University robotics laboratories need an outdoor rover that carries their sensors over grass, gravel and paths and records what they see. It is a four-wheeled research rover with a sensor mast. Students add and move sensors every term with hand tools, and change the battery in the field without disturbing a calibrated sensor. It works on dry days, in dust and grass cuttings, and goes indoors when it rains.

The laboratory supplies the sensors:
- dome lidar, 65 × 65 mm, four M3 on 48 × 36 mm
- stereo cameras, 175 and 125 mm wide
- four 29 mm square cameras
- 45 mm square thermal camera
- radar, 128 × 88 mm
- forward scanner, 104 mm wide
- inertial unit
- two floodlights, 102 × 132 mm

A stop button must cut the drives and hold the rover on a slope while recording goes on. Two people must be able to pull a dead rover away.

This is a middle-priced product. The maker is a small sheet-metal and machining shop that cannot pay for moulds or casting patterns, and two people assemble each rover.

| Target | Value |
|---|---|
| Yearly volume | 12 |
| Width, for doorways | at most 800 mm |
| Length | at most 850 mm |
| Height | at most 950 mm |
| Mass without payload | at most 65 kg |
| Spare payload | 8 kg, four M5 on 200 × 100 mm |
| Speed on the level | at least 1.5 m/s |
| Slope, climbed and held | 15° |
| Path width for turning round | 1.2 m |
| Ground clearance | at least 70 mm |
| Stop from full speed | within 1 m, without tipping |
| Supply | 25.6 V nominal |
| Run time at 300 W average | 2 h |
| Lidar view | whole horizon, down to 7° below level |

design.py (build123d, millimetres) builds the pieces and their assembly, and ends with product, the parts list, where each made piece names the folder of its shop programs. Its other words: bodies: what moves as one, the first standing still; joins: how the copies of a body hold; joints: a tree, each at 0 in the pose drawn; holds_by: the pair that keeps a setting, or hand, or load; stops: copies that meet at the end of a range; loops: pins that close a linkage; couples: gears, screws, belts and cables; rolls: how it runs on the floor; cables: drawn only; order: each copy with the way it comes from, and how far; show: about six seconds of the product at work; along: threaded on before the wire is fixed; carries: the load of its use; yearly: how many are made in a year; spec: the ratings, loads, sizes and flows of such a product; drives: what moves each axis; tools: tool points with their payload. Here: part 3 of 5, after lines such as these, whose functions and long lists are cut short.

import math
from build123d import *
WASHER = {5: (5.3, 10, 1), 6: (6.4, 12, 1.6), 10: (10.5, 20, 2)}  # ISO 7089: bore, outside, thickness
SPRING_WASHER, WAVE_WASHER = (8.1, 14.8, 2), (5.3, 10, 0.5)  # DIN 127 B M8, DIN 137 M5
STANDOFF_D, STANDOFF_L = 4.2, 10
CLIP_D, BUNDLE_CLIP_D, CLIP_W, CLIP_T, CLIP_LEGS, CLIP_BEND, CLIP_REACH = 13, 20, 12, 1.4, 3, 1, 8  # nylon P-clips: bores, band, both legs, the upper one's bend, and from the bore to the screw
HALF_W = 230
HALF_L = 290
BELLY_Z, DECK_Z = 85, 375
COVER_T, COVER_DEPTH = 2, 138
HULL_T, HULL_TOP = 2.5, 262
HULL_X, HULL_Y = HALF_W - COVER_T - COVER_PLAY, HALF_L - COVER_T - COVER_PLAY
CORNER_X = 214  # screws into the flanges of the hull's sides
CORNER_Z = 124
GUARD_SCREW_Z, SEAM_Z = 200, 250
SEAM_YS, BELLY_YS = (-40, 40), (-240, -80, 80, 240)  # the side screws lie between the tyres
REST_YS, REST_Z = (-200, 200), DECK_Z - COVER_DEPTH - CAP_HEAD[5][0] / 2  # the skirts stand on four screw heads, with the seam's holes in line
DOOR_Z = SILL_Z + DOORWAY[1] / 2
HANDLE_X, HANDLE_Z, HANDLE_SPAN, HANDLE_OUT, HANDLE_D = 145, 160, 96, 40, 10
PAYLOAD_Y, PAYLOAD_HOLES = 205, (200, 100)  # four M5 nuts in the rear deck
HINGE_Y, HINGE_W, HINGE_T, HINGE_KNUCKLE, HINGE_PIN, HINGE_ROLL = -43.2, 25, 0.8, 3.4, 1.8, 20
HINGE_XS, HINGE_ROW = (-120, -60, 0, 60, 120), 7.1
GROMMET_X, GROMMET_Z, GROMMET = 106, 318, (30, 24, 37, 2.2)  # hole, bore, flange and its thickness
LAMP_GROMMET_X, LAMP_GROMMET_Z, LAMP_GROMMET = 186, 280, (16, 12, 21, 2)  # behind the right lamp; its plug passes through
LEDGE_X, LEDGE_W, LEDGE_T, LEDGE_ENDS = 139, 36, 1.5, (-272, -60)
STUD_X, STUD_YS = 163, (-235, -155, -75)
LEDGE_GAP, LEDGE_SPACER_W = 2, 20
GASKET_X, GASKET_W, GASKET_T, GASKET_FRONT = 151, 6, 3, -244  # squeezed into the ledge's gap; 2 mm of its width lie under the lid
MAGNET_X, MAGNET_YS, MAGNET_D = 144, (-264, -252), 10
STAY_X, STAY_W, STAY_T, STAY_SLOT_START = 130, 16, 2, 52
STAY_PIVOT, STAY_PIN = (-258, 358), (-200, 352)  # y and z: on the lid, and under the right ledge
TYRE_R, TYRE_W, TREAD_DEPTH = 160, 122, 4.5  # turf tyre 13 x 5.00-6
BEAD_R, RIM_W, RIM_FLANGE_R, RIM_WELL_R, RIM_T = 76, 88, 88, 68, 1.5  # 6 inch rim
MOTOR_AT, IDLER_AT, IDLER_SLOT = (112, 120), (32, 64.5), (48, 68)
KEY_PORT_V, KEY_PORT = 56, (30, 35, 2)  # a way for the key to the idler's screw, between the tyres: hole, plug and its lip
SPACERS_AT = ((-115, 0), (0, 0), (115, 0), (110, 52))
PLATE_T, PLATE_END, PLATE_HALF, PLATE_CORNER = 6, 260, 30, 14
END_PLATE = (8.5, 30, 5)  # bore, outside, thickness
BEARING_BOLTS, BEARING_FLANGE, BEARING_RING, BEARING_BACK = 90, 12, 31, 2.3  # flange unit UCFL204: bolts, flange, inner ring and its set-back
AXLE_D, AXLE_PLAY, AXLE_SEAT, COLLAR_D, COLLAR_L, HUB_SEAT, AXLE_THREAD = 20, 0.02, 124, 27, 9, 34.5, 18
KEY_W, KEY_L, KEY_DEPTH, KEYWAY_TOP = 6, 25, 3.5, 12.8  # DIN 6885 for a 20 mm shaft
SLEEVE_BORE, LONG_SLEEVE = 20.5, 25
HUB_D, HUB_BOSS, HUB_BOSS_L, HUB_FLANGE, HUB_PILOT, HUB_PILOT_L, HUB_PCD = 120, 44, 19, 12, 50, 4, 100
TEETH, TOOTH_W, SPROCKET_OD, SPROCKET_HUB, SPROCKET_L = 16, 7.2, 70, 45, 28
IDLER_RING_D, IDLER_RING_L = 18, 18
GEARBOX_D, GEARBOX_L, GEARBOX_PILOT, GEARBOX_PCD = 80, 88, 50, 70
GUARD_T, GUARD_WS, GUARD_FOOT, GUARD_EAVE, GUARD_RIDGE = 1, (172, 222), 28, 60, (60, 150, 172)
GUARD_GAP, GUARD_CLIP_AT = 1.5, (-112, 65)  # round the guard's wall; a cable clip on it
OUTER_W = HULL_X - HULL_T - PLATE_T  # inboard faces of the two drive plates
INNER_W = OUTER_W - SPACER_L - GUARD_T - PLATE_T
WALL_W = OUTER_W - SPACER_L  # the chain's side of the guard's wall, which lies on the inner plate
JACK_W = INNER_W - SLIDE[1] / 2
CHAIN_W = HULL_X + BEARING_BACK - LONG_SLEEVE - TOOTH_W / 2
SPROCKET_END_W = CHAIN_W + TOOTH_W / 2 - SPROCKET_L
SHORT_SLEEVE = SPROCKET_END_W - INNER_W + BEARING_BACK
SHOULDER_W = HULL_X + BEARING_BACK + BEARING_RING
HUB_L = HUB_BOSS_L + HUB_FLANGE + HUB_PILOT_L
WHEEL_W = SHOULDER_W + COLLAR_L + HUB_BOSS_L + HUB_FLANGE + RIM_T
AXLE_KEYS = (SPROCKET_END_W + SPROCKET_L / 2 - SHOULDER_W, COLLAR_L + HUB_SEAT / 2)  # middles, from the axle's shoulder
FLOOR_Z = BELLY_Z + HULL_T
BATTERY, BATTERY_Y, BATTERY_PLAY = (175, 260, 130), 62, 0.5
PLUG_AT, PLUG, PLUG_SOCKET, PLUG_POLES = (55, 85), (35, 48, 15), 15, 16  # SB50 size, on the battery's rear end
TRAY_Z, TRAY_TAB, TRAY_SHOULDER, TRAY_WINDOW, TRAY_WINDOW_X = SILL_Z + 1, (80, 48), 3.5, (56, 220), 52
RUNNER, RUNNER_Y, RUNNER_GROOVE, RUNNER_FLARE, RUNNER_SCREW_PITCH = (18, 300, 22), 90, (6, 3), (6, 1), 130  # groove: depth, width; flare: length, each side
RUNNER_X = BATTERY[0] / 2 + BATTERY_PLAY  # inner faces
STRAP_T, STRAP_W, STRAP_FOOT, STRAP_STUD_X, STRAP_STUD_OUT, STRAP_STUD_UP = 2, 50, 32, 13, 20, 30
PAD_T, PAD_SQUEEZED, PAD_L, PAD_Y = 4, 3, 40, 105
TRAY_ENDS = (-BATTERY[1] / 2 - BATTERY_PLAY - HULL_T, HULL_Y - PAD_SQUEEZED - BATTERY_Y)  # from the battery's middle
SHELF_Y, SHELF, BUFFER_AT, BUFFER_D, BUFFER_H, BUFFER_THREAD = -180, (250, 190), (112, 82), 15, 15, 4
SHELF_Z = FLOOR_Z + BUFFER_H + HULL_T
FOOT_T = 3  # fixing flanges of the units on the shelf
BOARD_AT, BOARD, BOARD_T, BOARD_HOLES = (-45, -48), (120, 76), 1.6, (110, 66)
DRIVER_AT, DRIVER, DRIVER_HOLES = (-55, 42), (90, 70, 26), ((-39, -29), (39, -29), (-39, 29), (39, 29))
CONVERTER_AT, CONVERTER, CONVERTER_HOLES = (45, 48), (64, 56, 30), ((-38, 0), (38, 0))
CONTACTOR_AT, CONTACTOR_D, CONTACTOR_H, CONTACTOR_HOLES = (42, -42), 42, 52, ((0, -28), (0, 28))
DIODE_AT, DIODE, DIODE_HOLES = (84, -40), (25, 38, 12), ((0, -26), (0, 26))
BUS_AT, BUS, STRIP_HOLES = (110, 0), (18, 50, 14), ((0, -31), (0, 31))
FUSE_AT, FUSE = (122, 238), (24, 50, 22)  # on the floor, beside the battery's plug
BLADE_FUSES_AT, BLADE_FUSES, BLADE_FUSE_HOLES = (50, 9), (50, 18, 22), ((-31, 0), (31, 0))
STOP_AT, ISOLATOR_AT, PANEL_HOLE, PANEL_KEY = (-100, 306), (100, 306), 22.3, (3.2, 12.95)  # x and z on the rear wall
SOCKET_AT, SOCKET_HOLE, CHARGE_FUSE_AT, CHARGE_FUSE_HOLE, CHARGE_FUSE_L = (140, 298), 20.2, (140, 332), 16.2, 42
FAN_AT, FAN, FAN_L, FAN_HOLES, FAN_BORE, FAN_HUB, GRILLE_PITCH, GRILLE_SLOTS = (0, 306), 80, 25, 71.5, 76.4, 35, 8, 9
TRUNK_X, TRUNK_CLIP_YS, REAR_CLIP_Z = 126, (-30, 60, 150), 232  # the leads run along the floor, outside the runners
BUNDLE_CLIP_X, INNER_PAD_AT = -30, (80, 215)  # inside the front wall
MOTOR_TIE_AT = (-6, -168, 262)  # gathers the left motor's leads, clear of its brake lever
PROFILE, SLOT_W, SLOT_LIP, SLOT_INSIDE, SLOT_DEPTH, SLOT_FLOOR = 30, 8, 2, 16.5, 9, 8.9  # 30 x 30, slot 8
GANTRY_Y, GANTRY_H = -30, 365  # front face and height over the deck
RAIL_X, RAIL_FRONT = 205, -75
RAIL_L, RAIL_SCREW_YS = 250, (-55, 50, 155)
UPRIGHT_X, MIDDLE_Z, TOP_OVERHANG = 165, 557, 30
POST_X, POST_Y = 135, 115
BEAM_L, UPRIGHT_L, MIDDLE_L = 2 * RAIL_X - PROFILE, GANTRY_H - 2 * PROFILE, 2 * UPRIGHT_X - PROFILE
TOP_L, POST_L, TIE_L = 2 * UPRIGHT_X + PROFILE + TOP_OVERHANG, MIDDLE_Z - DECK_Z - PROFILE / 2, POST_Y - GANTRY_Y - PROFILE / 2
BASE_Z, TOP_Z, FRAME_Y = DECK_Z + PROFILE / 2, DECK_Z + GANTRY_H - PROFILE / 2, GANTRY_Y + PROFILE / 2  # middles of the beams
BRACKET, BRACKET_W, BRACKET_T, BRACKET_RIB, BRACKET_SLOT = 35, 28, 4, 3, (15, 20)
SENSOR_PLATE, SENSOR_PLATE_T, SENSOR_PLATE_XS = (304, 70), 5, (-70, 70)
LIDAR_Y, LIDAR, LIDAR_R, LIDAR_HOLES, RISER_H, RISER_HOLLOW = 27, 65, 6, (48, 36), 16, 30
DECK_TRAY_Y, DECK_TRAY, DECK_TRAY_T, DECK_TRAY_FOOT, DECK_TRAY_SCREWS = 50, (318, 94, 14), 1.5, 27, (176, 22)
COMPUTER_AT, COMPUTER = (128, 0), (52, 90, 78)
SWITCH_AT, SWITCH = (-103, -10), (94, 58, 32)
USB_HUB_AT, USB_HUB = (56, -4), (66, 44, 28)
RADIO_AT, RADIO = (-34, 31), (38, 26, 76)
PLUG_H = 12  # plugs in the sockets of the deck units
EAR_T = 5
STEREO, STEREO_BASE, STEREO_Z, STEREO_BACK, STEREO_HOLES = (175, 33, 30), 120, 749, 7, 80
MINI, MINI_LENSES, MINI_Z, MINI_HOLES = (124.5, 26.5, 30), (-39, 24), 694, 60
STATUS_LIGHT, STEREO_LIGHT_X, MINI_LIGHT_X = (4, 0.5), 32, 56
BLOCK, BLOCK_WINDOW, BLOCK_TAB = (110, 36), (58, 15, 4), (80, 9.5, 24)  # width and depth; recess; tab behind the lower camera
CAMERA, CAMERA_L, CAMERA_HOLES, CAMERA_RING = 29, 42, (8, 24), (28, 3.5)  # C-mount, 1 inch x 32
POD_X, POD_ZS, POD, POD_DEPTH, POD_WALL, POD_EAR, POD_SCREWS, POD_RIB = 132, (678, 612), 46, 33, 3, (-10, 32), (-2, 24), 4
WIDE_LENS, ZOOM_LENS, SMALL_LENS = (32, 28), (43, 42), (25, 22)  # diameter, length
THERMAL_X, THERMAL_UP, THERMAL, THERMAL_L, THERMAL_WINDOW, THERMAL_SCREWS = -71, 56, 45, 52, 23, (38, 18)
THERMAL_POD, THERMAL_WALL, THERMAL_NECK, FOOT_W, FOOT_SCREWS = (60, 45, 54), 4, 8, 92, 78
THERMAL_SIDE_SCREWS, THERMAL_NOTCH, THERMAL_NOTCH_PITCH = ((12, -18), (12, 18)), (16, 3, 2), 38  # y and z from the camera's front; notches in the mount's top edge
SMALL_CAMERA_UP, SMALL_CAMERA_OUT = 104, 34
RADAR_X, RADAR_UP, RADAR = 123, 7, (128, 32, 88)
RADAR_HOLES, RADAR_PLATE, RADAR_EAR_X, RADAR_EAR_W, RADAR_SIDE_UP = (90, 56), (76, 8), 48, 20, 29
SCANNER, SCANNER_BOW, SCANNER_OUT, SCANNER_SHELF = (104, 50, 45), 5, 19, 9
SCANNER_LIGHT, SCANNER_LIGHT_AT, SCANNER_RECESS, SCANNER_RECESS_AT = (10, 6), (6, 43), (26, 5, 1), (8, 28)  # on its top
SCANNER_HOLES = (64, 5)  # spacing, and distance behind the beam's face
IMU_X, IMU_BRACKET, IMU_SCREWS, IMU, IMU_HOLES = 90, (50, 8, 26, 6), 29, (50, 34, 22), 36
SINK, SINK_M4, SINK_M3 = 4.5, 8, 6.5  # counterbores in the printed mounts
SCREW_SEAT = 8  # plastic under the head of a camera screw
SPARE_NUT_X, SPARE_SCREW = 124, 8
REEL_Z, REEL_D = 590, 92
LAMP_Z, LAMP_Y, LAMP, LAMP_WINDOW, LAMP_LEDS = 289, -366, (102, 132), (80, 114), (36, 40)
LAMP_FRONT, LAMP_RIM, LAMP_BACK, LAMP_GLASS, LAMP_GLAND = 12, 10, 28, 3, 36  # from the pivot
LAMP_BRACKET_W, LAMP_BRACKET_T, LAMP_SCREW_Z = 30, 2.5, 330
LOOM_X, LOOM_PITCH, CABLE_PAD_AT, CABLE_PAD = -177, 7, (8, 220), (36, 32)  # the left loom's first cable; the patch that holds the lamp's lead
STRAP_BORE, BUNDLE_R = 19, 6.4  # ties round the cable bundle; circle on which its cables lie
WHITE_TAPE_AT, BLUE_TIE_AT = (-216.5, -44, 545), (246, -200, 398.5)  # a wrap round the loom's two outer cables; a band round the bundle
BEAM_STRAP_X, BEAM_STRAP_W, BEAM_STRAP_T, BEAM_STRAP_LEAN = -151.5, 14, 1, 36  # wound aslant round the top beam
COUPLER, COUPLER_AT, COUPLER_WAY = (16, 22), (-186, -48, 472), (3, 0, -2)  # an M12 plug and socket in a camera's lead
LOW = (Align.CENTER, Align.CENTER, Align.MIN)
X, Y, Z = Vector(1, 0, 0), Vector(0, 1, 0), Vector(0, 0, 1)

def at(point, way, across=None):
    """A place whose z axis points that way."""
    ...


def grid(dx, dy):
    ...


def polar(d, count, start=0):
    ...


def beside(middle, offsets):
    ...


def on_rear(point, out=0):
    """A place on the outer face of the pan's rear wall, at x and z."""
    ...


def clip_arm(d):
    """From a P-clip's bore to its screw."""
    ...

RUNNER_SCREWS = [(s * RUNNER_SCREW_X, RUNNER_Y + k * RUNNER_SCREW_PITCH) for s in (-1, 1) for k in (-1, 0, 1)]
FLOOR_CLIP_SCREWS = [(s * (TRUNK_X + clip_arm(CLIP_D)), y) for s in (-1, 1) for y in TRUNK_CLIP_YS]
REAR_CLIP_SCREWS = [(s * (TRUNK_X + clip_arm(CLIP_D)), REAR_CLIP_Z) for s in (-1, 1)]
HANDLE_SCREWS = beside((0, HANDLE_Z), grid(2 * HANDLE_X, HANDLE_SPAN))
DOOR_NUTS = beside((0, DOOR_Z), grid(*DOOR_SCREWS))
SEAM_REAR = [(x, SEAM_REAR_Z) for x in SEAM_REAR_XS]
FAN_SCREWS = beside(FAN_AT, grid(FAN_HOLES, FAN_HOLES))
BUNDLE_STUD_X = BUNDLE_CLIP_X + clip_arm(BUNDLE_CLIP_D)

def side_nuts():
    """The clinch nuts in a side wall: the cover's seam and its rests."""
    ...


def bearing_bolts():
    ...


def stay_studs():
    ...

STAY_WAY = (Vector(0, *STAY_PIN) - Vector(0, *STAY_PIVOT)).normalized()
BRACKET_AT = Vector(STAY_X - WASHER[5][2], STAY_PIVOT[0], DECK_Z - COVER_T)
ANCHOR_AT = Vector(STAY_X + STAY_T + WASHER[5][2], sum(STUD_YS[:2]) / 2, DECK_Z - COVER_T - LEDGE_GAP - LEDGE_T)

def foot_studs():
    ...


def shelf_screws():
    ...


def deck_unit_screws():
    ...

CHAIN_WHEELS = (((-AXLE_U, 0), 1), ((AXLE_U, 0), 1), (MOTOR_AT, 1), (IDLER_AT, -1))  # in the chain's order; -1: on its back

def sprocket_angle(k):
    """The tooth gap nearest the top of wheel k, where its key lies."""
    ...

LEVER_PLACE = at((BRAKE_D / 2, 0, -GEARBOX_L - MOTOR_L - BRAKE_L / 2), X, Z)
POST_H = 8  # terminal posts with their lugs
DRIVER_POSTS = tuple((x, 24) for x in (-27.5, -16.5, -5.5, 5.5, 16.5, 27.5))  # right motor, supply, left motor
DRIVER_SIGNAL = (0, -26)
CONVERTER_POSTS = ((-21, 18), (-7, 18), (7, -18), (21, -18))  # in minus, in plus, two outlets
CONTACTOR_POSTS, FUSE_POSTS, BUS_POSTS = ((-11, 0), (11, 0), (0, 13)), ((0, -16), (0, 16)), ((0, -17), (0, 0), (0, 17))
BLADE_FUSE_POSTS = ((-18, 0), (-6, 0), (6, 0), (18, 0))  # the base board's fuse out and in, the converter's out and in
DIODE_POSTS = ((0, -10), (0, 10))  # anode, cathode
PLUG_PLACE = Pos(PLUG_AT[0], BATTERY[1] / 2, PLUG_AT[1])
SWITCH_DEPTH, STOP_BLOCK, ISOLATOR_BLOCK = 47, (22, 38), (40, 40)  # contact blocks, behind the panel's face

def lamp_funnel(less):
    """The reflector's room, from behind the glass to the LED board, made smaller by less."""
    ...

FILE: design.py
def make_lamp_housing():
    """The origin is midway between its pivots."""
    width, height = LAMP
    with BuildPart() as housing:
        for less, y in ((0, LAMP_RIM), (0.45, LAMP_BACK)):
            with BuildSketch(Plane.XZ.offset(-y)):
                Rectangle((width - 16) * (1 - less), (height - 16) * (1 - less))
        loft(ruled=True)
        with BuildSketch(Plane.XZ.offset(-LAMP_RIM)):
            RectangleRounded(width, height, 6)
        extrude(amount=LAMP_RIM + LAMP_FRONT)
        chamfer(housing.faces().sort_by(Axis.Y)[0].edges(), 1.5)
        with BuildSketch(Plane.XZ.offset(-LAMP_RIM)):  # cooling fins
            with GridLocations(12, 0, 6, 1):
                Rectangle(2, height - 44)
        extrude(amount=LAMP_RIM - LAMP_BACK - 1)
        with Locations(at((0, LAMP_BACK, -20), Y)):  # cable gland
            Cylinder(4.8, LAMP_GLAND - LAMP_BACK, align=LOW)
        for more, inset, depth in ((2, 0, 0.7), (6.6, 0.7, LAMP_GLASS + 0.3)):  # the bezel's opening, and the glass's groove behind it
            with BuildSketch(Plane.XZ.offset(LAMP_FRONT - inset)):
                RectangleRounded(LAMP_WINDOW[0] + more, LAMP_WINDOW[1] + more, 3)
            extrude(amount=-depth, mode=Mode.SUBTRACT)
        add(lamp_funnel(0), mode=Mode.SUBTRACT)
        with Locations((0, 0, -height / 2), (0, 0, height / 2)):
            Hole(2.5, 10)
    return housing.part


def make_lamp_reflector():
    with BuildPart() as reflector:
        add(lamp_funnel(0))
        add(lamp_funnel(1), mode=Mode.SUBTRACT)
    return reflector.part


def make_lamp_leds():
    with BuildPart() as leds:
        with BuildSketch(Plane.XZ.offset(8 - LAMP_BACK)):
            Rectangle(LAMP_LEDS[0] - 2.2, LAMP_LEDS[1] - 2.2)
        extrude(amount=1.2)
        with BuildSketch(Plane.XZ.offset(8 - LAMP_BACK)):
            with GridLocations(6, 5.8, 5, 6):
                Rectangle(3.5, 3)
        extrude(amount=2)
    return leds.part


def make_lamp_glass():
    with BuildPart() as glass:
        with BuildSketch(Plane.XZ.offset(LAMP_FRONT - 1)):
            RectangleRounded(LAMP_WINDOW[0] + 6, LAMP_WINDOW[1] + 6, 3)
        extrude(amount=-LAMP_GLASS)
    return glass.part


# ================================================================ where each copy goes, and in which order
COPIES, BODIES, JOINS, JOINTS, COUPLES, DRIVES, WHEELS, ORDER = {}, {"frame": []}, [], [], [], [], [], []
SLOT_NUTS = {}  # profile: the nuts that are set to their places in it before it is built in
STAY_STOP = ["Lid stay-1"]


def triple(vector):
    return [round(v, 3) + 0.0 for v in Vector(vector)]


def axis_of(place):
    return Plane(place).z_dir


def copy_of(piece, place, body=None):
    COPIES.setdefault(piece, []).append(place)
    name = f"{piece}-{len(COPIES[piece])}"
    if body:
        BODIES.setdefault(body, []).append(name)
    return name


def put(steps, names, way, travel):
    steps.append({"put": names, "from": triple(way), "travel": travel})
    return names


def fit(steps, piece, places, way=None, travel=40, body=None):
    """Copies of one piece; each comes down its own z axis unless a way is given."""
    names, batches = [], {}
    for place in places if isinstance(places, list) else [places]:
        names.append(copy_of(piece, place, body))
        batches.setdefault(tuple(triple(way or axis_of(place))), []).append(names[-1])
    for direction, batch in batches.items():
        put(steps, batch, direction, travel)
    return names


def unit(steps, pieces, place, way=None, travel=60, body=None):
    """The parts of one bought unit, which share an origin."""
    return put(steps, [copy_of(piece, place, body) for piece in pieces], way or axis_of(place), travel)


def group(steps, name):
    steps.append({"group": name, "steps": []})
    return steps[-1]["steps"]


def press(steps, piece, places, into, way=None):
    JOINS.extend([name, into, "press"] for name in fit(steps, piece, places, way, 15))


def turning(name, place, **more):
    JOINTS.append({"name": name, "type": "hinge", "on": "frame", "moves": name, "at": triple(place.position), "axis": [1, 0, 0], **more})


def nuts_on(steps, places):
    fit(steps, "Washer M10", places, travel=25)
    fit(steps, "Lock nut M10", [p * Pos(0, 0, WASHER[10][2]) for p in places], travel=25)


def keyed(steps, shaft, z, body):
    fit(steps, "Key", shaft * at((AXLE_D / 2 - KEY_DEPTH, 0, z), X, Z), travel=10, body=body)


def sprocket_on(steps, shaft, w, way, body):
    place = shaft * Pos(0, 0, CHAIN_W - w) * Rot(180, 0, 0)
    name, = fit(steps, "Sprocket", place, way, 80, body)
    fit(steps, "Set screw M6x10", place * at((SPROCKET_HUB / 2, 0, SPROCKET_L / 2), X), travel=15, body=body)
    return name


def locked_bolts(steps, bolt, places, body):
    fit(steps, "Spring washer", places, travel=15, body=body)
    fit(steps, bolt, [p * Pos(0, 0, SPRING_WASHER[2]) for p in places], travel=25, body=body)


def end_screw(steps, place, body):
    fit(steps, "End plate", place, travel=15, body=body)
    locked_bolts(steps, "Hex bolt M8x20", [place * Pos(0, 0, END_PLATE[2])], body)


def bearing(steps, place, body):
    fit(steps, "Bearing pilot", place, travel=15)
    put(steps, [copy_of("Bearing housing", place), copy_of("Bearing ring", place, body)], axis_of(place), 40)


def clips_on(steps, places, sheet):
    """P-clips, each on a screw that comes through the sheet from behind."""
    fit(steps, "Button screw M5x12", [p * at((0, 0, -sheet), -Z) for p in places], travel=15)
    fit(steps, "Cable clip", [p * Pos(-clip_arm(CLIP_D), 0) for p in places], travel=15)
    fit(steps, "Lock nut M5", [p * Pos(0, 0, CLIP_LEGS) for p in places], travel=15)

def build_side(hand, side):
    """One side wall with its whole drive; returns its axles."""
    out, steps = axis_of(side), group(ORDER, f"{hand} side")
    spins = [side * Pos(*middle) * Rot(0, 0, sprocket_angle(k)) for k, (middle, _) in enumerate(CHAIN_WHEELS)]
    axles = {f"{hand} {'front' if spin.position.Y < 0 else 'rear'} wheel": spin * Pos(0, 0, SHOULDER_W) for spin in spins[:2]}
    motor, idler, sprockets = f"{hand} motor", f"{hand} idler", {}
    wall, = fit(steps, "Hull side", side * Pos(0, 0, HULL_X))
    press(steps, "Clinch nut M5", [side * at((u, v, HULL_X - HULL_T), -Z) for u, v in side_nuts()] + [side * at((u, FLOOR_Z + HULL_T - TYRE_R, CORNER_X), Y) for u in BELLY_YS]
          + [side * at((s * (HULL_Y - 2 * HULL_T), z - TYRE_R, CORNER_X), X * -s) for s in (-1, 1) for z in (CORNER_Z, SEAM_Z)], wall)
    fit(steps, "Cap screw M5x8", [side * Pos(u, REST_Z - TYRE_R, HULL_X) for u in REST_YS], travel=15)
    fit(steps, "Outer plate", side * Pos(0, 0, OUTER_W), -out)
    fit(steps, "Hex bolt M10x35", [side * at((u, v, OUTER_W), -Z) for u, v in bearing_bolts()])
    for body, (middle, _) in zip(axles, CHAIN_WHEELS):
        bearing(steps, side * Pos(*middle, HULL_X), body)
    nuts_on(steps, [side * Pos(u, v, HULL_X + BEARING_FLANGE) for u, v in bearing_bolts()])
    fit(steps, "Flange bolt M8x70", [side * Pos(u, v, HULL_X) for u, v in SPACERS_AT], travel=80)
    fit(steps, "Plate spacer", [side * Pos(u, v, WALL_W) for u, v in SPACERS_AT], -out, 70)
    for body, axle in axles.items():
        fit(steps, "Axle", axle, travel=130, body=body)
        fit(steps, "Long sleeve", axle * Pos(0, 0, -BEARING_RING - LONG_SLEEVE), -out, 100, body)
        keyed(steps, axle, AXLE_KEYS[0], body)
        sprockets[body] = sprocket_on(steps, axle, SHOULDER_W, -out, body)
        fit(steps, "Short sleeve", axle * Pos(0, 0, SPROCKET_END_W - SHORT_SLEEVE - SHOULDER_W), -out, 50, body)
        turning(body, axle)

    inner = group(steps, f"{hand} motor plate")
    fit(inner, "Inner plate", side * Pos(0, 0, INNER_W))
    fit(inner, "Guard wall", side * Pos(0, 0, INNER_W + PLATE_T))
    fit(inner, "Hex bolt M10x35", [side * Pos(u, v, WALL_W) for u, v in bearing_bolts()])
    for body, (middle, _) in zip(axles, CHAIN_WHEELS):
        bearing(inner, side * at((*middle, INNER_W), -Z), body)
    nuts_on(inner, [side * at((u, v, INNER_W - BEARING_FLANGE), -Z) for u, v in bearing_bolts()])
    seat, shaft = side * Pos(*MOTOR_AT, INNER_W), spins[2] * Pos(0, 0, INNER_W)
    gearmotor = unit(inner, ("Gearbox", "Motor", "Brake", "Encoder"), seat, -out)
    lever = copy_of("Brake lever", seat * LEVER_PLACE, f"{hand} brake lever")
    gearmotor += [lever, copy_of("Motor shaft", shaft, motor)]
    for piece, z in (("Washer M6", WALL_W - INNER_W), ("Cap screw M6x16", WALL_W - INNER_W + WASHER[6][2])):
        fit(inner, piece, [seat * Pos(x, y, z) for x, y in polar(GEARBOX_PCD, 4, 45)])
    keyed(inner, shaft, SPROCKET_END_W + SPROCKET_L / 2 - INNER_W, motor)
    driver = sprocket_on(inner, shaft, INNER_W, out, motor)
    fit(inner, "Idler bush", side * Pos(*IDLER_AT, WALL_W))
    place = spins[3] * Pos(0, 0, CHAIN_W)
    sprockets[idler], _ = put(inner, [copy_of("Idler", place, idler), copy_of("Idler ring", place)], out, 30)
    fit(inner, "Idler slide", side * Pos(*IDLER_AT, JACK_W), -out)
    fit(inner, "Cap screw M10x60", place * Pos(0, 0, IDLER_RING_L / 2), travel=70)
    if hand == "left":  # holds the leads of the right motor, whose end lies here
        clips_on(inner, [GUARD_CLIP], GUARD_T)

    put(steps, [f"@{hand} motor plate"], -out, 100)
    fit(steps, "Flange nut M8", [side * at((u, v, INNER_W), -Z) for u, v in SPACERS_AT], travel=20)
    for body, axle in axles.items():
        end_screw(steps, axle * at((0, 0, INNER_W - BEARING_BACK - BEARING_RING - SHOULDER_W), -Z), body)
    chain = copy_of("Chain", side * Pos(0, 0, CHAIN_W))
    steps.append({"put": [chain], "in_place": "wound"})  # laid round the sprockets and closed with its joining link
    put(ORDER, [f"@{hand} side"], Z, 260)
    turning(motor, shaft)
    turning(idler, place)
    turning(f"{hand} brake lever", seat * LEVER_PLACE, axis=triple(axis_of(seat * LEVER_PLACE)), range=[0, 90], holds_by=[lever, gearmotor[2]])
    COUPLES.extend({"follows": body, "drive": motor, "between": [name, driver], "belt": chain, **({"crossed": True} if body == idler else {})} for body, name in sprockets.items())
    DRIVES.append({"joint": motor, "by": [gearmotor[0], gearmotor[-1]], "rated": 25, "peak": 50, "speed": 720, "brake": True})

    fit(ORDER, "Button screw M5x10", [side * at((u, BELLY_Z - TYRE_R, CORNER_X), -Y) for u in BELLY_YS] + [side * at((s * HULL_Y, CORNER_Z - TYRE_R, CORNER_X), X * s) for s in (-1, 1)])
    # The chain is set from outside: an 8 mm key through the port eases the idler's screw, the jack screw under the belly, turned finger-tight, draws the idler down with about 100 N, and the key locks it again.
    fit(ORDER, "Button screw M6x40", side * at((IDLER_AT[0], BELLY_Z - TYRE_R, JACK_W), -Y), travel=50)
    JOINS.extend([name, wall, "snap"] for name in fit(ORDER, "Blind grommet", side * Pos(IDLER_AT[0], KEY_PORT_V, HULL_X), travel=15))
    steps = group(ORDER, f"{hand} guard")
    guard, = fit(steps, "Chain guard", side * Pos(0, 0, GUARD_WS[0]))
    press(steps, "Clinch nut M5", [side * at((s * (HULL_Y - 2 * HULL_T - GUARD_T), GUARD_SCREW_Z - TYRE_R, CORNER_X), X * -s) for s in (-1, 1)], guard)
    ORDER.append({"put": [f"@{hand} guard"], "path": [triple(out * -16), [0, 0, 200]]})
    fit(ORDER, "Button screw M5x10", [side * at((s * HULL_Y, GUARD_SCREW_Z - TYRE_R, CORNER_X), X * s) for s in (-1, 1)])
    return axles


def build_wheel(body, axle):
    keyed(ORDER, axle, AXLE_KEYS[1], body)
    fit(ORDER, "Hub", axle * Pos(0, 0, COLLAR_L), body=body)
    end_screw(ORDER, axle * Pos(0, 0, COLLAR_L + HUB_L), body)
    middle = axle * Pos(0, 0, WHEEL_W - SHOULDER_W)
    WHEELS.append([body, unit(ORDER, ("Tyre", "Rim"), middle, travel=120, body=body)[0]])
    locked_bolts(ORDER, "Hex bolt M8x16", [middle * Pos(x, y, RIM_T) for x, y in polar(HUB_PCD, 4, 45)], body)


def build_floor():
    """The pan, with the battery's runners, the cable clips and the power electrics."""
    pan, = fit(ORDER, "Hull pan", Pos(0, 0, BELLY_Z))
    press(ORDER, "Clinch nut M5", [at((x, HULL_Y - HULL_T, z), -Y) for x, z in SEAM_REAR + DOOR_NUTS], pan)
    press(ORDER, "Stud M5x12", BUNDLE_CLIP * Pos(0, 0, -HULL_T), pan, -Y)
    fit(ORDER, "Battery runner", [at((s * RUNNER_X, RUNNER_Y, FLOOR_Z), Z, X * s) for s in (-1, 1)])
    fit(ORDER, "Button screw M5x16", [at((x, y, BELLY_Z), -Z) for x, y in RUNNER_SCREWS])
    clips_on(ORDER, FLOOR_CLIPS, HULL_T)
    fit(ORDER, "Fuse holder", Pos(*FUSE_AT, FLOOR_Z))
    fit(ORDER, "Button screw M4x12", [at((x, y, BELLY_Z), -Z) for x, y in beside(FUSE_AT, STRIP_HOLES)])
    fit(ORDER, "Lock nut M4", [Pos(x, y, FLOOR_Z + FOOT_T) for x, y in beside(FUSE_AT, STRIP_HOLES)])

    shelf, feet, steps = Pos(0, SHELF_Y, SHELF_Z), grid(2 * BUFFER_AT[0], 2 * BUFFER_AT[1]), group(ORDER, "electrics")
    plate, = fit(steps, "Electronics plate", shelf)
    press(steps, "Clinch nut M4", [shelf * at((x, y, -HULL_T), -Z) for x, y in shelf_screws()], plate)
    press(steps, "Standoff M3x10", [shelf * Pos(x, y, -HULL_T) for x, y in beside(BOARD_AT, grid(*BOARD_HOLES))], plate, -Z)
    for piece, middle in (("Motor driver", DRIVER_AT), ("Converter", CONVERTER_AT), ("Contactor", CONTACTOR_AT), ("Bypass diode", DIODE_AT), ("Fuse block", BLADE_FUSES_AT), ("Ground bar", BUS_AT)):
        fit(steps, piece, shelf * Pos(*middle), travel=70)
    fit(steps, "Button screw M4x8", [shelf * Pos(x, y, FOOT_T) for x, y in shelf_screws()])
    fit(steps, "Base board", BOARD_PLACE)
    fit(steps, "Button screw M3x6", [BOARD_PLACE * Pos(x, y, BOARD_T) for x, y in grid(*BOARD_HOLES)])
    fit(ORDER, "Rubber buffer", [Pos(x, SHELF_Y + y, FLOOR_Z) for x, y in feet])
    fit(ORDER, "Button screw M4x6", [at((x, SHELF_Y + y, BELLY_Z), -Z) for x, y in feet])
    put(ORDER, ["@electrics"], Z, 200)
    fit(ORDER, "Button screw M4x6", [shelf * Pos(x, y) for x, y in feet])
    fit(ORDER, "Bundle clip", BUNDLE_CLIP * Pos(-clip_arm(BUNDLE_CLIP_D), 0), travel=15)
    fit(ORDER, "Lock nut M5", BUNDLE_CLIP * Pos(0, 0, CLIP_LEGS), travel=15)
    JOINS.extend([name, pan, "glue"] for name in fit(ORDER, "Cable pad", INNER_PAD, travel=15))


def build_panel():
    """All that is wired to the battery stands on the pan's rear wall, so that the cover comes off without it."""
    fit(ORDER, "Handle", [at((s * HANDLE_X, HULL_Y, HANDLE_Z), Y, Z) for s in (-1, 1)])
    fit(ORDER, "Button screw M5x12", [at((x, HULL_Y - HULL_T, z), -Y) for x, z in HANDLE_SCREWS], travel=15)
    clips_on(ORDER, REAR_CLIPS, HULL_T)
    for name, middle, moving in (("Stop", STOP_AT, "Stop head"), ("Isolator", ISOLATOR_AT, "Isolator knob")):
        put(ORDER, [copy_of(f"{name} body", on_rear(middle)), copy_of(moving, on_rear(middle), moving.lower())], Y, 30)
        fit(ORDER, f"{name} contacts", on_rear(middle), -Y, 20)
    fit(ORDER, "Charge socket", on_rear(SOCKET_AT, -HULL_T), -Y)
    fit(ORDER, "Socket nut", on_rear(SOCKET_AT))
    fit(ORDER, "Charge fuse", on_rear(CHARGE_FUSE_AT), travel=50)
    fit(ORDER, "Charge fuse nut", on_rear(CHARGE_FUSE_AT, -HULL_T) * Rot(180, 0, 0), travel=50)
    unit(ORDER, ("Fan frame", "Fan rotor"), FAN_PLACE, travel=30)
    fit(ORDER, "Button screw M4x35", [on_rear(point) for point in FAN_SCREWS])
    fit(ORDER, "Lock nut M4", [FAN_PLACE * Pos(x, y, FAN_L) for x, y in grid(FAN_HOLES, FAN_HOLES)], travel=15)


def build_battery():
    """The battery is strapped to its drawer on the bench, and slides into the finished rover from behind."""
    steps, base = group(ORDER, "battery drawer"), Pos(0, BATTERY_Y, TRAY_Z)
    tray, = fit(steps, "Battery tray", base)
    feet = [base * Pos(x, y) for x, y in foot_studs()]
    legs = [BATTERY_PLACE * at((s * STRAP_STUD_X, TRAY_ENDS[0] + HULL_T, STRAP_STUD_UP), -Y) for s in (-1, 1)]
    press(steps, "Stud M5x12", feet, tray, -Z)
    press(steps, "Stud M5x12", legs, tray, Y)
    JOINS.extend([name, tray, "glue"] for name in fit(steps, "Battery pad", base * at((0, TRAY_ENDS[1], TRAY_TAB[1] - PAD_L / 2 - 1), Y)))
    unit(steps, ("Battery", "Battery plug"), BATTERY_PLACE, travel=150)
    hoop = group(steps, "battery strap")
    strap, = fit(hoop, "Battery strap", BATTERY_PLACE)
    JOINS.extend([name, strap, "glue"] for name in fit(hoop, "Battery pad", [BATTERY_PLACE * Pos(0, s * PAD_Y, BATTERY[2] + PAD_SQUEEZED - PAD_T) for s in (-1, 1)], -Z))
    put(steps, ["@battery strap"], Z, 150)
    fit(steps, "Lock nut M5", [p * Pos(0, 0, HULL_T + STRAP_T) for p in feet + legs], travel=15)
    put(ORDER, ["@battery drawer"], Y, 380)
    fit(ORDER, "Battery door", on_rear((0, DOOR_Z)))
    fit(ORDER, "Thumb screw", [on_rear(point, COVER_T) for point in DOOR_NUTS], travel=15)


def bar(steps, piece, start, along, up, length):
    """A profile with the slot nuts that it will need, ready to be built in."""
    inside = group(steps, f"{piece.lower()} {len(COPIES.get(piece, ())) + 1}")
    name, = fit(inside, piece, at(start, up, along))
    SLOT_NUTS[name] = (put(inside, [], along, length), along)
    return name


def slot_nut(name, d, point, way):
    nuts, along = SLOT_NUTS[name]
    nuts.append(copy_of(f"Slot nut M{d}", at(Vector(point) - way * SLOT_LIP, way, -along)))


def slot_screws(steps, name, points, way, clamped=EAR_T, screw="Button screw M5x12", d=5):
    """Screws into slot nuts, at points on a profile's face."""
    for point in points:
        slot_nut(name, d, point, way)
    fit(steps, screw, [at(Vector(point) + way * clamped, way) for point in points])


def set_in(steps, name, way, travel=60):
    put(steps, ["@" + name.lower().replace("-", " ")], way, travel)


def corner(steps, point, first, along, second, upright, reach=BRACKET_SLOT[1]):
    """A bracket with one leg along the first profile and one along the second."""
    fit(steps, "Corner bracket", at(point, upright, along), (along + upright).normalized(), 15)
    slot_screws(steps, first, [Vector(point) + along * reach], upright, BRACKET_T, "Button screw M6x12", 6)
    slot_screws(steps, second, [Vector(point) + upright * BRACKET_SLOT[1]], along, BRACKET_T, "Button screw M6x12", 6)


def build_gantry(steps):
    """Returns the rails, and the front frame's members: front, middle and top beam, left and right upright."""
    half, sunk = PROFILE / 2, PROFILE / 2 - SLOT_DEPTH
    middle = bar(steps, "Middle beam", (-MIDDLE_L / 2, FRAME_Y, MIDDLE_Z), X, Z, MIDDLE_L)
    set_in(steps, middle, Z)
    uprights = [bar(steps, "Upright", (s * UPRIGHT_X, FRAME_Y, DECK_Z + PROFILE), Z, X * s, UPRIGHT_L) for s in (-1, 1)]
    for s, name in zip((-1, 1), uprights):
        set_in(steps, name, X * s)
        fit(steps, "Cap screw M8x35", at((s * (UPRIGHT_X + sunk), FRAME_Y, MIDDLE_Z), X * s), travel=50)
    front = bar(steps, "Front beam", (-BEAM_L / 2, FRAME_Y, BASE_Z), X, -Z, BEAM_L)
    top = bar(steps, "Top beam", (UPRIGHT_X + half - TOP_L, FRAME_Y, TOP_Z), X, Z, TOP_L)
    for name, z, way in ((front, BASE_Z - sunk, -Z), (top, TOP_Z + sunk, Z)):
        set_in(steps, name, way)
        fit(steps, "Cap screw M8x35", [at((s * UPRIGHT_X, FRAME_Y, z), way) for s in (-1, 1)], travel=50)
    press(steps, "End cap", [at((UPRIGHT_X + half - TOP_L, FRAME_Y, TOP_Z), -X), at((UPRIGHT_X + half, FRAME_Y, TOP_Z), X)], top)
    rails = [bar(steps, "Rail", (s * RAIL_X, RAIL_FRONT, BASE_Z), Y, X * s, RAIL_L) for s in (-1, 1)]
    for s, rail in zip((-1, 1), rails):
        set_in(steps, rail, X * s)
        fit(steps, "Cap screw M8x35", at((s * (RAIL_X + sunk), FRAME_Y, BASE_Z), X * s), travel=50)
        corner(steps, (s * BEAM_L / 2, GANTRY_Y, BASE_Z), front, X * -s, rail, -Y)
    rear = bar(steps, "Rear beam", (-BEAM_L / 2, POST_Y, BASE_Z), X, Z, BEAM_L)
    set_in(steps, rear, Z)
    for s, rail in zip((-1, 1), rails):
        fit(steps, "Cap screw M8x35", at((s * (RAIL_X + sunk), POST_Y, BASE_Z), X * s), travel=50)
        corner(steps, (s * BEAM_L / 2, POST_Y + half, BASE_Z), rear, X * -s, rail, Y)
        brace = group(steps, f"brace {rail[-1]}")
        post = bar(brace, "Post", (s * POST_X, POST_Y, DECK_Z + PROFILE), Z, X, POST_L)
        tie = bar(brace, "Tie", (s * (POST_X - PROFILE), GANTRY_Y + PROFILE, MIDDLE_Z), Y, Z, TIE_L)
        set_in(brace, post, Z)
        set_in(brace, tie, Z)
        corner(brace, (s * (POST_X - half), POST_Y - half, MIDDLE_Z), post, X * s, tie, -Y, BRACKET_SLOT[0])
        put(steps, [f"@brace {rail[-1]}"], Y, 160)
        corner(steps, (s * (POST_X + half), POST_Y, DECK_Z + PROFILE), rear, X * s, post, Z)
        corner(steps, (s * (POST_X - PROFILE - half), GANTRY_Y + PROFILE, MIDDLE_Z), middle, X * -s, tie, Y)
    return rails, (front, middle, top, *uprights)


def stack(steps, place, layers, body=None):
    """Washers, one on the other along the place's z axis; returns the place on top of them."""
    for piece, thickness in layers:
        fit(steps, piece, place, travel=10, body=body)
        place *= Pos(0, 0, thickness)
    return place


def build_lid(steps, cover):
    """Ledges, lid, hinge and stay."""
    # The flush studs go into cover and lid before the powder coat, which hides their heads
    under, ledge_z, washer = DECK_Z - COVER_T, DECK_Z - COVER_T - LEDGE_GAP, WASHER[5][2]
    press(steps, "Stud M3x12", [at((s * STUD_X, y, DECK_Z), -Z) for s in (-1, 1) for y in STUD_YS], cover, Z)
    for hand, s in (("left", -1), ("right", 1)):
        fit(steps, "Ledge spacer", at((s * STUD_X, STUD_YS[1], under - LEDGE_GAP / 2), Z * s, X * s), -Z)
        strips = group(steps, f"{hand} ledge")
        ledge, = fit(strips, "Lid ledge", at((s * STUD_X, STUD_YS[1], ledge_z - LEDGE_T / 2), Z * s, X * s))
        JOINS.extend([name, ledge, "glue"] for name in fit(strips, "Lid gasket", Pos(s * GASKET_X, (GASKET_FRONT + LEDGE_ENDS[1]) / 2, ledge_z)))
        put(steps, [f"@{hand} ledge"], -Z, 40)
    fit(steps, "Stay anchor", Pos(ANCHOR_AT), -Z)
    fit(steps, "Lock nut M3", [at((s * STUD_X, y, ledge_z - LEDGE_T - (STAY_T if s > 0 and y in STUD_YS[:2] else 0)), -Z) for s in (-1, 1) for y in STUD_YS])

    hatch = group(steps, "lid")
    lid, = fit(hatch, "Lid", Pos(0, 0, DECK_Z), body="lid")
    JOINS.extend([name, lid, "press"] for name in fit(hatch, "Stud M3x10", [at((x, y, DECK_Z), -Z) for x, y in stay_studs()], Z, 15, "lid"))
    JOINS.extend([name, lid, "snap"] for name in fit(hatch, "Grommet", at((GROMMET_X, -HALF_L, GROMMET_Z), -Y), travel=15, body="lid"))
    JOINS.extend([name, lid, "glue"] for name in fit(hatch, "Magnet", [at((s * MAGNET_X, y, under), -Z) for y in MAGNET_YS for s in (-1, 1)], body="lid"))
    fit(hatch, "Stay bracket", Pos(BRACKET_AT), -Z, body="lid")
    fit(hatch, "Lock nut M3", [at((x, y, under - STAY_T), -Z) for x, y in stay_studs()], body="lid")
    pivot = stack(hatch, at((BRACKET_AT.X, *STAY_PIVOT), X, STAY_WAY), [("Nylon washer M5", washer)], "lid")
    pivot = stack(hatch, pivot, [("Lid stay", STAY_T)], "stay")
    fit(hatch, "Button screw M5x16", stack(hatch, pivot, [("Nylon washer M5", washer)], "lid"), travel=20, body="lid")
    fit(hatch, "Lock nut M5", at((BRACKET_AT.X - STAY_T, *STAY_PIVOT), -X), travel=15, body="lid")
    put(steps, ["@lid"], Z, 150)

    hinge = Pos(0, HINGE_Y, DECK_Z)
    put(steps, [copy_of("Fixed leaf", hinge), copy_of("Moving leaf", hinge, "lid")], Z, 20)
    for s, body in ((1, None), (-1, "lid")):
        fit(steps, "Button screw M3x8", [hinge * Pos(x, s * HINGE_ROW, HINGE_T) for x in HINGE_XS], body=body)
        fit(steps, "Lock nut M3", [hinge * at((x, s * HINGE_ROW, -COVER_T), -Z) for x in HINGE_XS], body=body)
    # The lock nut draws the wave washer down until the stay slides at about 25 N; the open lid pushes with 7 N.
    fit(steps, "Nylon washer M5", at((ANCHOR_AT.X, *STAY_PIN), -X), -Z, 20)
    pin = stack(steps, at((STAY_X, *STAY_PIN), -X), [("Nylon washer M5", washer), ("Washer M5", washer), ("Wave washer M5", WAVE_WASHER[2])])
    STAY_STOP.extend(fit(steps, "Button screw M5x16", pin, travel=20))
    fit(steps, "Lock nut M5", at((ANCHOR_AT.X + STAY_T, *STAY_PIN), X), travel=15)


def build_cover():
    """The cover with its lid, deck units and gantry; returns the front frame's members."""
    deck, under, steps = Pos(0, 0, DECK_Z), DECK_Z - COVER_T, group(ORDER, "cover")
    feet = beside((0, DECK_TRAY_Y), grid(2 * DECK_TRAY_SCREWS[0], 2 * DECK_TRAY_SCREWS[1]))
    cover, = fit(steps, "Cover", deck)
    press(steps, "Clinch nut M4", [at((x, y, under), -Z) for x, y in feet], cover)
    press(steps, "Clinch nut M5", [at((s * CORNER_X, COVER_T - HALF_L, LAMP_SCREW_Z), Y) for s in (-1, 1)] + [at((x, PAYLOAD_Y + y, under), -Z) for x, y in grid(*PAYLOAD_HOLES)], cover)
    JOINS.extend([name, cover, "snap"] for name in fit(steps, "Lamp grommet", LAMP_GROMMET_PLACE, travel=15))
    build_lid(steps, cover)

    tray, shelf = deck * Pos(0, DECK_TRAY_Y), group(steps, "deck tray")
    fit(shelf, "Deck tray", tray)
    for piece, middle in (("Computer", COMPUTER_AT), ("Network switch", SWITCH_AT), ("USB hub", USB_HUB_AT), ("Radio", RADIO_AT)):
        fit(shelf, piece, tray * Pos(*middle, DECK_TRAY[2]), travel=100)
    fit(shelf, "Button screw M3x6", [tray * at((x, y, DECK_TRAY[2] - DECK_TRAY_T), -Z) for x, y in deck_unit_screws()])
    put(steps, ["@deck tray"], Z, 50)
    fit(steps, "Button screw M4x8", [deck * Pos(x, y, DECK_TRAY_T) for x, y in feet])

    rails, members = build_gantry(group(steps, "gantry"))
    put(steps, ["@gantry"], Z, 130)
    for s, rail in zip((-1, 1), rails):
        slot_screws(steps, rail, [(s * RAIL_X, y, DECK_Z) for y in RAIL_SCREW_YS], -Z, COVER_T, "Button screw M6x10", 6)
    put(ORDER, ["@cover"], Z, 160)
    fit(ORDER, "Button screw M5x10", [at((s * HALF_W, y, SEAM_Z), X * s) for s in (-1, 1) for y in SEAM_YS] + [at((x, HALF_L, z), Y) for x, z in ((-CORNER_X, SEAM_Z), *SEAM_REAR, (CORNER_X, SEAM_Z))])
    return members


def build_lamps():
    for lamp in LAMPS:
        x = lamp.position.X
        fit(ORDER, "Lamp bracket", Pos(x, -HALF_L, LAMP_Z), -Y)
        for screw, z in (("Button screw M5x16", SEAM_Z), ("Button screw M5x10", LAMP_SCREW_Z)):
            fit(ORDER, screw, at((x, -HALF_L - LAMP_BRACKET_T, z), -Y))
        housing, _, leds, glass = unit(ORDER, ("Lamp housing", "Lamp reflector", "Lamp LEDs", "Lamp glass"), lamp, -Y)
        JOINS.extend([name, housing, "glue"] for name in (leds, glass))  # bedded in silicone
        fit(ORDER, "Button screw M5x10", [lamp * at((0, 0, s * (LAMP[1] / 2 + LAMP_BRACKET_T)), Z * s) for s in (-1, 1)])


def build_camera(steps, camera, lens, size, way):
    """A camera on its two screws, and its lens."""
    fit(steps, "Camera", camera, way, 60)
    fit(steps, "Button screw M3x12", [camera * at((0, y, -POD / 2), -Z) for y in CAMERA_HOLES], travel=20)
    place = Pos(camera.position) * at((0, -CAMERA_RING[1], 0), -Y)
    unit(steps, (f"{lens} lens",), place, travel=20).append(copy_of(f"{lens} glass", place * Pos(0, 0, size[1] - 4)))

def build_sensors(front, middle, top, left, right):
    def face(x, z):
        return Vector(x, GANTRY_Y, z)

    roof, steps = TOP_Z + PROFILE / 2, group(ORDER, "lidar")
    fit(steps, "Sensor plate", Pos(face(0, roof)))
    fit(steps, "Lidar riser", Pos(0, LIDAR_Y, roof + SENSOR_PLATE_T))
    unit(steps, ("Lidar body", "Lidar dome"), LIDAR_PLACE)
    fit(steps, "Cap screw M3x25", [at((x, LIDAR_Y + y, roof), -Z) for x, y in grid(*LIDAR_HOLES)])
    put(ORDER, ["@lidar"], Z, 40)
    slot_screws(ORDER, top, [(x, FRAME_Y, roof) for x in SENSOR_PLATE_XS], Z, SENSOR_PLATE_T)

    steps = group(ORDER, "stereo cameras")
    fit(steps, "Stereo mount", Pos(face(0, TOP_Z)))
    unit(steps, ("Stereo body", "Stereo face"), STEREO_PLACE).extend(copy_of("Stereo glass", STEREO_PLACE * at((s * STEREO_BASE / 2, 3 - STEREO[1], 0), -Y)) for s in (-1, 1))
    steps[-1]["put"].append(copy_of("Stereo light", STEREO_PLACE * at((STEREO_LIGHT_X, 0.5 - STEREO[1], 0), -Y)))
    fit(steps, "Button screw M3x12", [STEREO_PLACE * at((s * STEREO_HOLES / 2, -STEREO[1] / 2, -STEREO[2] / 2 - SCREW_SEAT), -Z) for s in (-1, 1)])
    unit(steps, ("Mini body",), MINI_PLACE, -Y).extend(copy_of("Mini glass", MINI_PLACE * at((x, 3 - MINI[1], 0), -Y)) for x in MINI_LENSES)
    steps[-1]["put"] += [copy_of("Mini plug", MINI_PLACE), copy_of("Mini light", MINI_PLACE * at((MINI_LIGHT_X, -MINI[1], 0), -Y))]
    fit(steps, "Button screw M3x12", [MINI_PLACE * at((s * MINI_HOLES / 2, SCREW_SEAT, 0), Y) for s in (-1, 1)])
    put(ORDER, ["@stereo cameras"], -Y, 40)
    slot_screws(ORDER, top, [face(0, TOP_Z)], -Y, BLOCK[1] - BLOCK_WINDOW[2] - SINK, "Cap screw M5x35")

    for k, (camera, lens, size) in enumerate(zip(POD_CAMERAS, ("Wide", "Wide", "Zoom"), (WIDE_LENS, WIDE_LENS, ZOOM_LENS))):
        x, z, steps = math.copysign(UPRIGHT_X, camera.position.X), camera.position.Z, group(ORDER, f"pod {k + 1}")
        fit(steps, "Right pod" if x > 0 else "Left pod", Pos(face(x, z)))
        build_camera(steps, camera, lens, size, Y)
        put(ORDER, [f"@pod {k + 1}"], -Y, 40)
        slot_screws(ORDER, right if x > 0 else left, [face(x, z + up) for up in POD_SCREWS], -Y)

    steps = group(ORDER, "thermal camera")
    fit(steps, "Thermal mount", Pos(face(THERMAL_X, MIDDLE_Z)))
    unit(steps, ("Thermal camera",), THERMAL_PLACE, Y).append(copy_of("Thermal window", THERMAL_PLACE * at((0, 1 - THERMAL_WALL, 0), -Y)))
    fit(steps, "Button screw M3x8", [THERMAL_PLACE * at((x, -THERMAL_WALL, z), -Y) for x, z in grid(*THERMAL_SCREWS)])
    fit(steps, "Button screw M3x12", [THERMAL_PLACE * at((THERMAL_POD[0] / 2, y, z), X) for y, z in THERMAL_SIDE_SCREWS], travel=20)
    build_camera(steps, SMALL_CAMERA, "Small", SMALL_LENS, -X)
    put(ORDER, ["@thermal camera"], -Y, 80)
    slot_screws(ORDER, middle, [face(THERMAL_X + s * FOOT_SCREWS / 2, MIDDLE_Z) for s in (-1, 1)], -Y)

    steps = group(ORDER, "radar")
    fit(steps, "Radar mount", Pos(face(RADAR_X, MIDDLE_Z)))
    fit(steps, "Radar", RADAR_PLACE, -Y)
    fit(steps, "Cap screw M4x10", [RADAR_PLACE * at((x, RADAR_PLATE[1] - SINK, z), Y) for x, z in grid(*RADAR_HOLES)])
    put(ORDER, ["@radar"], -Y, 40)
    for s in (-1, 1):
        slot_screws(ORDER, middle, [(RADAR_EAR_X, FRAME_Y, MIDDLE_Z + s * PROFILE / 2)], Z * s)
    slot_screws(ORDER, right, [(UPRIGHT_X + PROFILE / 2, FRAME_Y, MIDDLE_Z + RADAR_SIDE_UP)], X)

    steps = group(ORDER, "scanner")
    fit(steps, "Scanner bracket", Pos(face(0, BASE_Z)))
    unit(steps, ("Scanner body", "Scanner window"), SCANNER_PLACE).append(copy_of("Scanner light", SCANNER_PLACE * Pos(*SCANNER_LIGHT_AT, SCANNER[2])))
    fit(steps, "Cap screw M4x10", [at((s * SCANNER_HOLES[0] / 2, GANTRY_Y + SCANNER_HOLES[1], DECK_Z + PROFILE + SINK), -Z) for s in (-1, 1)])
    put(ORDER, ["@scanner"], -Y, 60)
    slot_screws(ORDER, front, [face(s * FOOT_SCREWS / 2, BASE_Z) for s in (-1, 1)], -Y)

    steps = group(ORDER, "inertial unit")
    fit(steps, "IMU bracket", Pos(face(IMU_X, BASE_Z)))
    fit(steps, "IMU", IMU_PLACE)
    fit(steps, "Button screw M3x8", [IMU_PLACE * at((s * IMU_HOLES / 2, 0, -4), -Z) for s in (-1, 1)])
    put(ORDER, ["@inertial unit"], -Y, 60)
    slot_screws(ORDER, front, [face(IMU_X + s * IMU_SCREWS / 2, BASE_Z) for s in (-1, 1)], -Y, IMU_BRACKET[1] - SINK, "Cap screw M4x10", 4)
    slot_screws(ORDER, front, [face(SPARE_NUT_X, BASE_Z)], -Y, SPARE_SCREW - SLOT_DEPTH, "Set screw M5x8")

    fit(ORDER, "Cable reel", REEL_PLACE)
    slot_screws(ORDER, right, [REEL_PLACE.position], Y)


RIGHT = Location(Plane((0, 0, TYRE_R), x_dir=Y, z_dir=X))
SIDES = {"left": Rot(0, 0, 180) * RIGHT, "right": RIGHT}  # the left side is the right one turned half round
BOARD_PLACE = Pos(BOARD_AT[0], SHELF_Y + BOARD_AT[1], SHELF_Z - HULL_T + STANDOFF_L)
BATTERY_PLACE = Pos(0, BATTERY_Y, TRAY_Z + HULL_T)
FAN_PLACE = at((FAN_AT[0], HULL_Y - HULL_T, FAN_AT[1]), -Y)
FLOOR_CLIPS = [at((x, y, FLOOR_Z), Z, X * math.copysign(1, x)) for x, y in FLOOR_CLIP_SCREWS]
REAR_CLIPS = [at((x, HULL_Y - HULL_T, z), -Y, X * math.copysign(1, x)) for x, z in REAR_CLIP_SCREWS]
GUARD_CLIP = SIDES["left"] * at((GUARD_CLIP_AT[0] + clip_arm(CLIP_D), GUARD_CLIP_AT[1], INNER_W + PLATE_T), -Z)
BUNDLE_CLIP = at((BUNDLE_STUD_X, HULL_T - HULL_Y, SEAM_Z), Y)
INNER_PAD, OUTER_PAD = at((INNER_PAD_AT[0], HULL_T - HULL_Y, INNER_PAD_AT[1]), Y), at((CABLE_PAD_AT[0], -HULL_Y, CABLE_PAD_AT[1]), -Y)
LAMP_GROMMET_PLACE = at((LAMP_GROMMET_X, -HALF_L, LAMP_GROMMET_Z), -Y)
LAMPS = [Pos(s * CORNER_X, LAMP_Y, LAMP_Z) for s in (-1, 1)]
LIDAR_PLACE = Pos(0, LIDAR_Y, DECK_Z + GANTRY_H + SENSOR_PLATE_T + RISER_H)
STEREO_PLACE, MINI_PLACE = Pos(0, GANTRY_Y - STEREO_BACK, STEREO_Z), Pos(0, GANTRY_Y - BLOCK_TAB[1], MINI_Z)
POD_CAMERAS = [Pos(x, GANTRY_Y - POD_DEPTH + POD_WALL, z) for x, z in ((POD_X, POD_ZS[0]), (-POD_X, POD_ZS[0]), (-POD_X, POD_ZS[1]))]
THERMAL_PLACE = Pos(THERMAL_X, GANTRY_Y - THERMAL_POD[1] + THERMAL_WALL, MIDDLE_Z + THERMAL_UP)
SMALL_CAMERA = Pos(THERMAL_X, GANTRY_Y - SMALL_CAMERA_OUT, MIDDLE_Z + SMALL_CAMERA_UP) * Rot(0, -90, 0)
RADAR_PLACE = Pos(RADAR_X, GANTRY_Y - RADAR_PLATE[1], MIDDLE_Z + RADAR_UP)
SCANNER_PLACE = Pos(0, GANTRY_Y - SCANNER_OUT, DECK_Z + PROFILE + SCANNER_SHELF)
IMU_PLACE = Pos(IMU_X, GANTRY_Y + IMU[1] / 2 - IMU_BRACKET[1], DECK_Z + PROFILE + IMU_BRACKET[3])
REEL_PLACE = at((UPRIGHT_X, GANTRY_Y + PROFILE, REEL_Z), Y)

build_floor()
AXLES = {body: axle for hand, side in SIDES.items() for body, axle in build_side(hand, side).items()}
build_panel()
MEMBERS = build_cover()
build_lamps()
build_sensors(*MEMBERS)
for wheel in AXLES.items():
    build_wheel(*wheel)
build_battery()


# ================================================================ wiring; a terminal is a place whose z axis points along the lead as it leaves
RED, BLACK_LEAD, GREY, WHITE, BLUE, PALE = "red plastic", "black plastic", "grey plastic", "white plastic", "#2f4fe0 plastic", "#6f9bf0 plastic"


def cable(d, finish, start, *way):
    """From one terminal to another, through the points between; a point is on the frame unless it names its body."""
    *points, end = way
    return {"d": d, "finish": finish, "through": [["frame", triple(start.position), triple(axis_of(start))], *[p if isinstance(p, list) else ["frame", triple(p)] for p in points], ["frame", triple(end.position), triple(-axis_of(end))]]}


def posts(middle, offsets, height):
    return [Pos(x, SHELF_Y + y, SHELF_Z + height + POST_H) for x, y in beside(middle, offsets)]


def sockets(middle, offsets, size):
    return [Pos(x, DECK_TRAY_Y + y, DECK_Z + DECK_TRAY[2] + size[2] + PLUG_H) for x, y in beside(middle, offsets)]


def motor_plug(hand, start, d, plug, along=0):
    return SIDES[hand] * at((MOTOR_AT[0], MOTOR_AT[1] + d / 2 + 6, INNER_W - start + plug[0] + along), Y)


def heading(points, k):
    near = [Vector(p) for p in points[max(k - 1, 0):k + 2]]
    return sum(((b - a).normalized() for a, b in zip(near, near[1:])), Vector()).normalized()


def strand(k):
    """The way of the bundle's cable k; cable 6 lies in the middle."""
    points, across = [], Y
    for n, point in enumerate(BUNDLE):
        way = {0: Z, THROUGH_LID: -Y}.get(n) or heading(BUNDLE, n)
        across = (across - way * across.dot(way)).normalized()
        side = (across * math.cos(k * math.pi / 3) + way.cross(across) * math.sin(k * math.pi / 3)) * (BUNDLE_R if k < 6 else 0)
        points.append(["lid" if n in ON_LID else "frame", triple(Vector(point) + side), triple(way)])
    return points


def over_the_beam(k):
    """The way of the left loom's cable k over the top beam's end and down in front of the upright."""
    return [["frame", [LOOM_X - k * LOOM_PITCH, y, z], triple(LOOM_WAYS[n])] if n in LOOM_WAYS else (LOOM_X - k * LOOM_PITCH, y, z) for n, (y, z) in enumerate(LOOM)]


def taped(k):
    """The way of the loom's cable 3 or 4 through the white tape."""
    return ["frame", triple(Vector(WHITE_TAPE_AT) - X * (k - 3.5) * LOOM_PITCH), [0, 0, -1]]


def under(pad, way):
    return [["frame", triple(pad.position + axis_of(pad) * 2.6 + way * (s * CABLE_PAD[0] / 2)), triple(way)] for s in (-1, 1)]


def in_bore(clip, lane=(0, 0), d=CLIP_D):
    return (clip * Pos(lane[0] - clip_arm(d), 0, lane[1] + d / 2 + CLIP_T)).position


def clipped(clips, lane, way):
    """A lead's way through P-clips."""
    return [["frame", triple(in_bore(clip, lane) + way * (s * CLIP_W / 2)), triple(way)] for clip in clips for s in (-1, 1)]


def along_the_left(lane, first=2):
    """A lead's way forward through the left floor clips, and up to the edge of the electronics plate."""
    return [*clipped(FLOOR_CLIPS[first::-1], lane, -Y), Vector(-TRUNK_X, -76, 116) + Vector(-lane[0], 0.7 * lane[1], 0.7 * lane[1])]


def down_the_left(lane):
    """The way of a lead of the right motor: down the left guard's wall, and on along the floor."""
    out, up = lane
    return [(-154 - out, 112 - up, 288), *clipped([GUARD_CLIP], (up, -out), -Z), (-147 - out, 110 - up, 160), (-135 - out, 98 - 0.7 * up, 112 + 0.7 * up), *along_the_left(lane, 1)]


def tied(k):
    """The place of the left motor's lead k in its tie."""
    x, y = polar(2 * BUNDLE_R, 4, 45)[k]
    return ["frame", triple(Vector(MOTOR_TIE_AT) + (x, y, 0)), [0, 0, -1]]


# The bundle is clipped to the front wall, hangs in a loop that lets the lid open fully, leaves by the grommet, and sweeps round the right corner.
BUNDLE = [in_bore(BUNDLE_CLIP, d=BUNDLE_CLIP_D), (-44, -273, 286), (-82, -268, 305), (-118, -240, 319), (-86, -206, 335), (24, -208, 342), (92, -242, 324), (GROMMET_X, COVER_T / 2 - HALF_L, GROMMET_Z),
          (117, -319, 321), (150, -328, 337), (187, -320, 366), (224, -296, 390), (246, -235, 395), (246, -165, 402), (238, -100, 421)]
LOOM, LOOM_WAYS = [(26, 722), (17, 754), (-15, 766), (-42, 755), (-51, 728), (-49, 650)], {2: -Y, 4: -Z, 5: -Z}
THROUGH_LID, ON_LID, BUNDLE_TIES = 7, (6, 7, 8, 9, 10), (3, 6, 9, 12, 14)
TIES = [copy_of("Cable tie", at(BUNDLE[n], heading(BUNDLE, n)), "lid" if n in ON_LID else None) for n in BUNDLE_TIES] + [copy_of("Cable tie", Pos(MOTOR_TIE_AT))]
TIES += [copy_of("Loom tie", at((LOOM_X - 2 * LOOM_PITCH, *LOOM[n]), LOOM_WAYS[n])) for n in (2, 4)]
TIES += [copy_of("Black tape", Pos(LOOM_X - 3.5 * LOOM_PITCH, *LOOM[-1])), copy_of("White tape", Pos(WHITE_TAPE_AT)), copy_of("Blue tie", at(BLUE_TIE_AT, Vector(BUNDLE[13]) - BUNDLE[12]))]
TIES += [copy_of("Beam strap", Pos(BEAM_STRAP_X, FRAME_Y, TOP_Z))]
JOINS.append([TIES[-1], "Top beam-1", "tie"])
ORDER.append({"put": TIES, "in_place": "tied"})
fit(ORDER, "Coupler", at(COUPLER_AT, COUPLER_WAY, Y), -Y)
JOINS.extend([name, "Hull pan-1", "glue"] for name in fit(ORDER, "Cable pad", OUTER_PAD))

PLUS, MINUS = [BATTERY_PLACE * PLUG_PLACE * at((s * PLUG_POLES / 2, PLUG[1], 0), Y) for s in (1, -1)]
FUSE_IN, FUSE_OUT = [Pos(x, y, FLOOR_Z + FUSE[2] + POST_H) for x, y in beside(FUSE_AT, FUSE_POSTS)]
SWITCHED, LIVE, COIL = posts(CONTACTOR_AT, CONTACTOR_POSTS, CONTACTOR_H)
ANODE, CATHODE = posts(DIODE_AT, DIODE_POSTS, DIODE[2])
BOARD_FUSE, BOARD_FUSE_IN, CONVERTER_FUSE, CONVERTER_FUSE_IN = posts(BLADE_FUSES_AT, BLADE_FUSE_POSTS, BLADE_FUSES[2])
GROUND, DRIVER_PIN, CONVERTER_PIN = posts(BUS_AT, BUS_POSTS, BUS[2]), posts(DRIVER_AT, (*DRIVER_POSTS, DRIVER_SIGNAL), DRIVER[2]), posts(CONVERTER_AT, CONVERTER_POSTS, CONVERTER[2])
ISOLATOR_IN, ISOLATOR_OUT = [on_rear(ISOLATOR_AT) * at((x, ISOLATOR_BLOCK[1] / 2, 24 - SWITCH_DEPTH), Y) for x in (-10, 10)]
STOP_PIN = on_rear(STOP_AT) * at((0, STOP_BLOCK[1] / 2, 24 - SWITCH_DEPTH), Y)
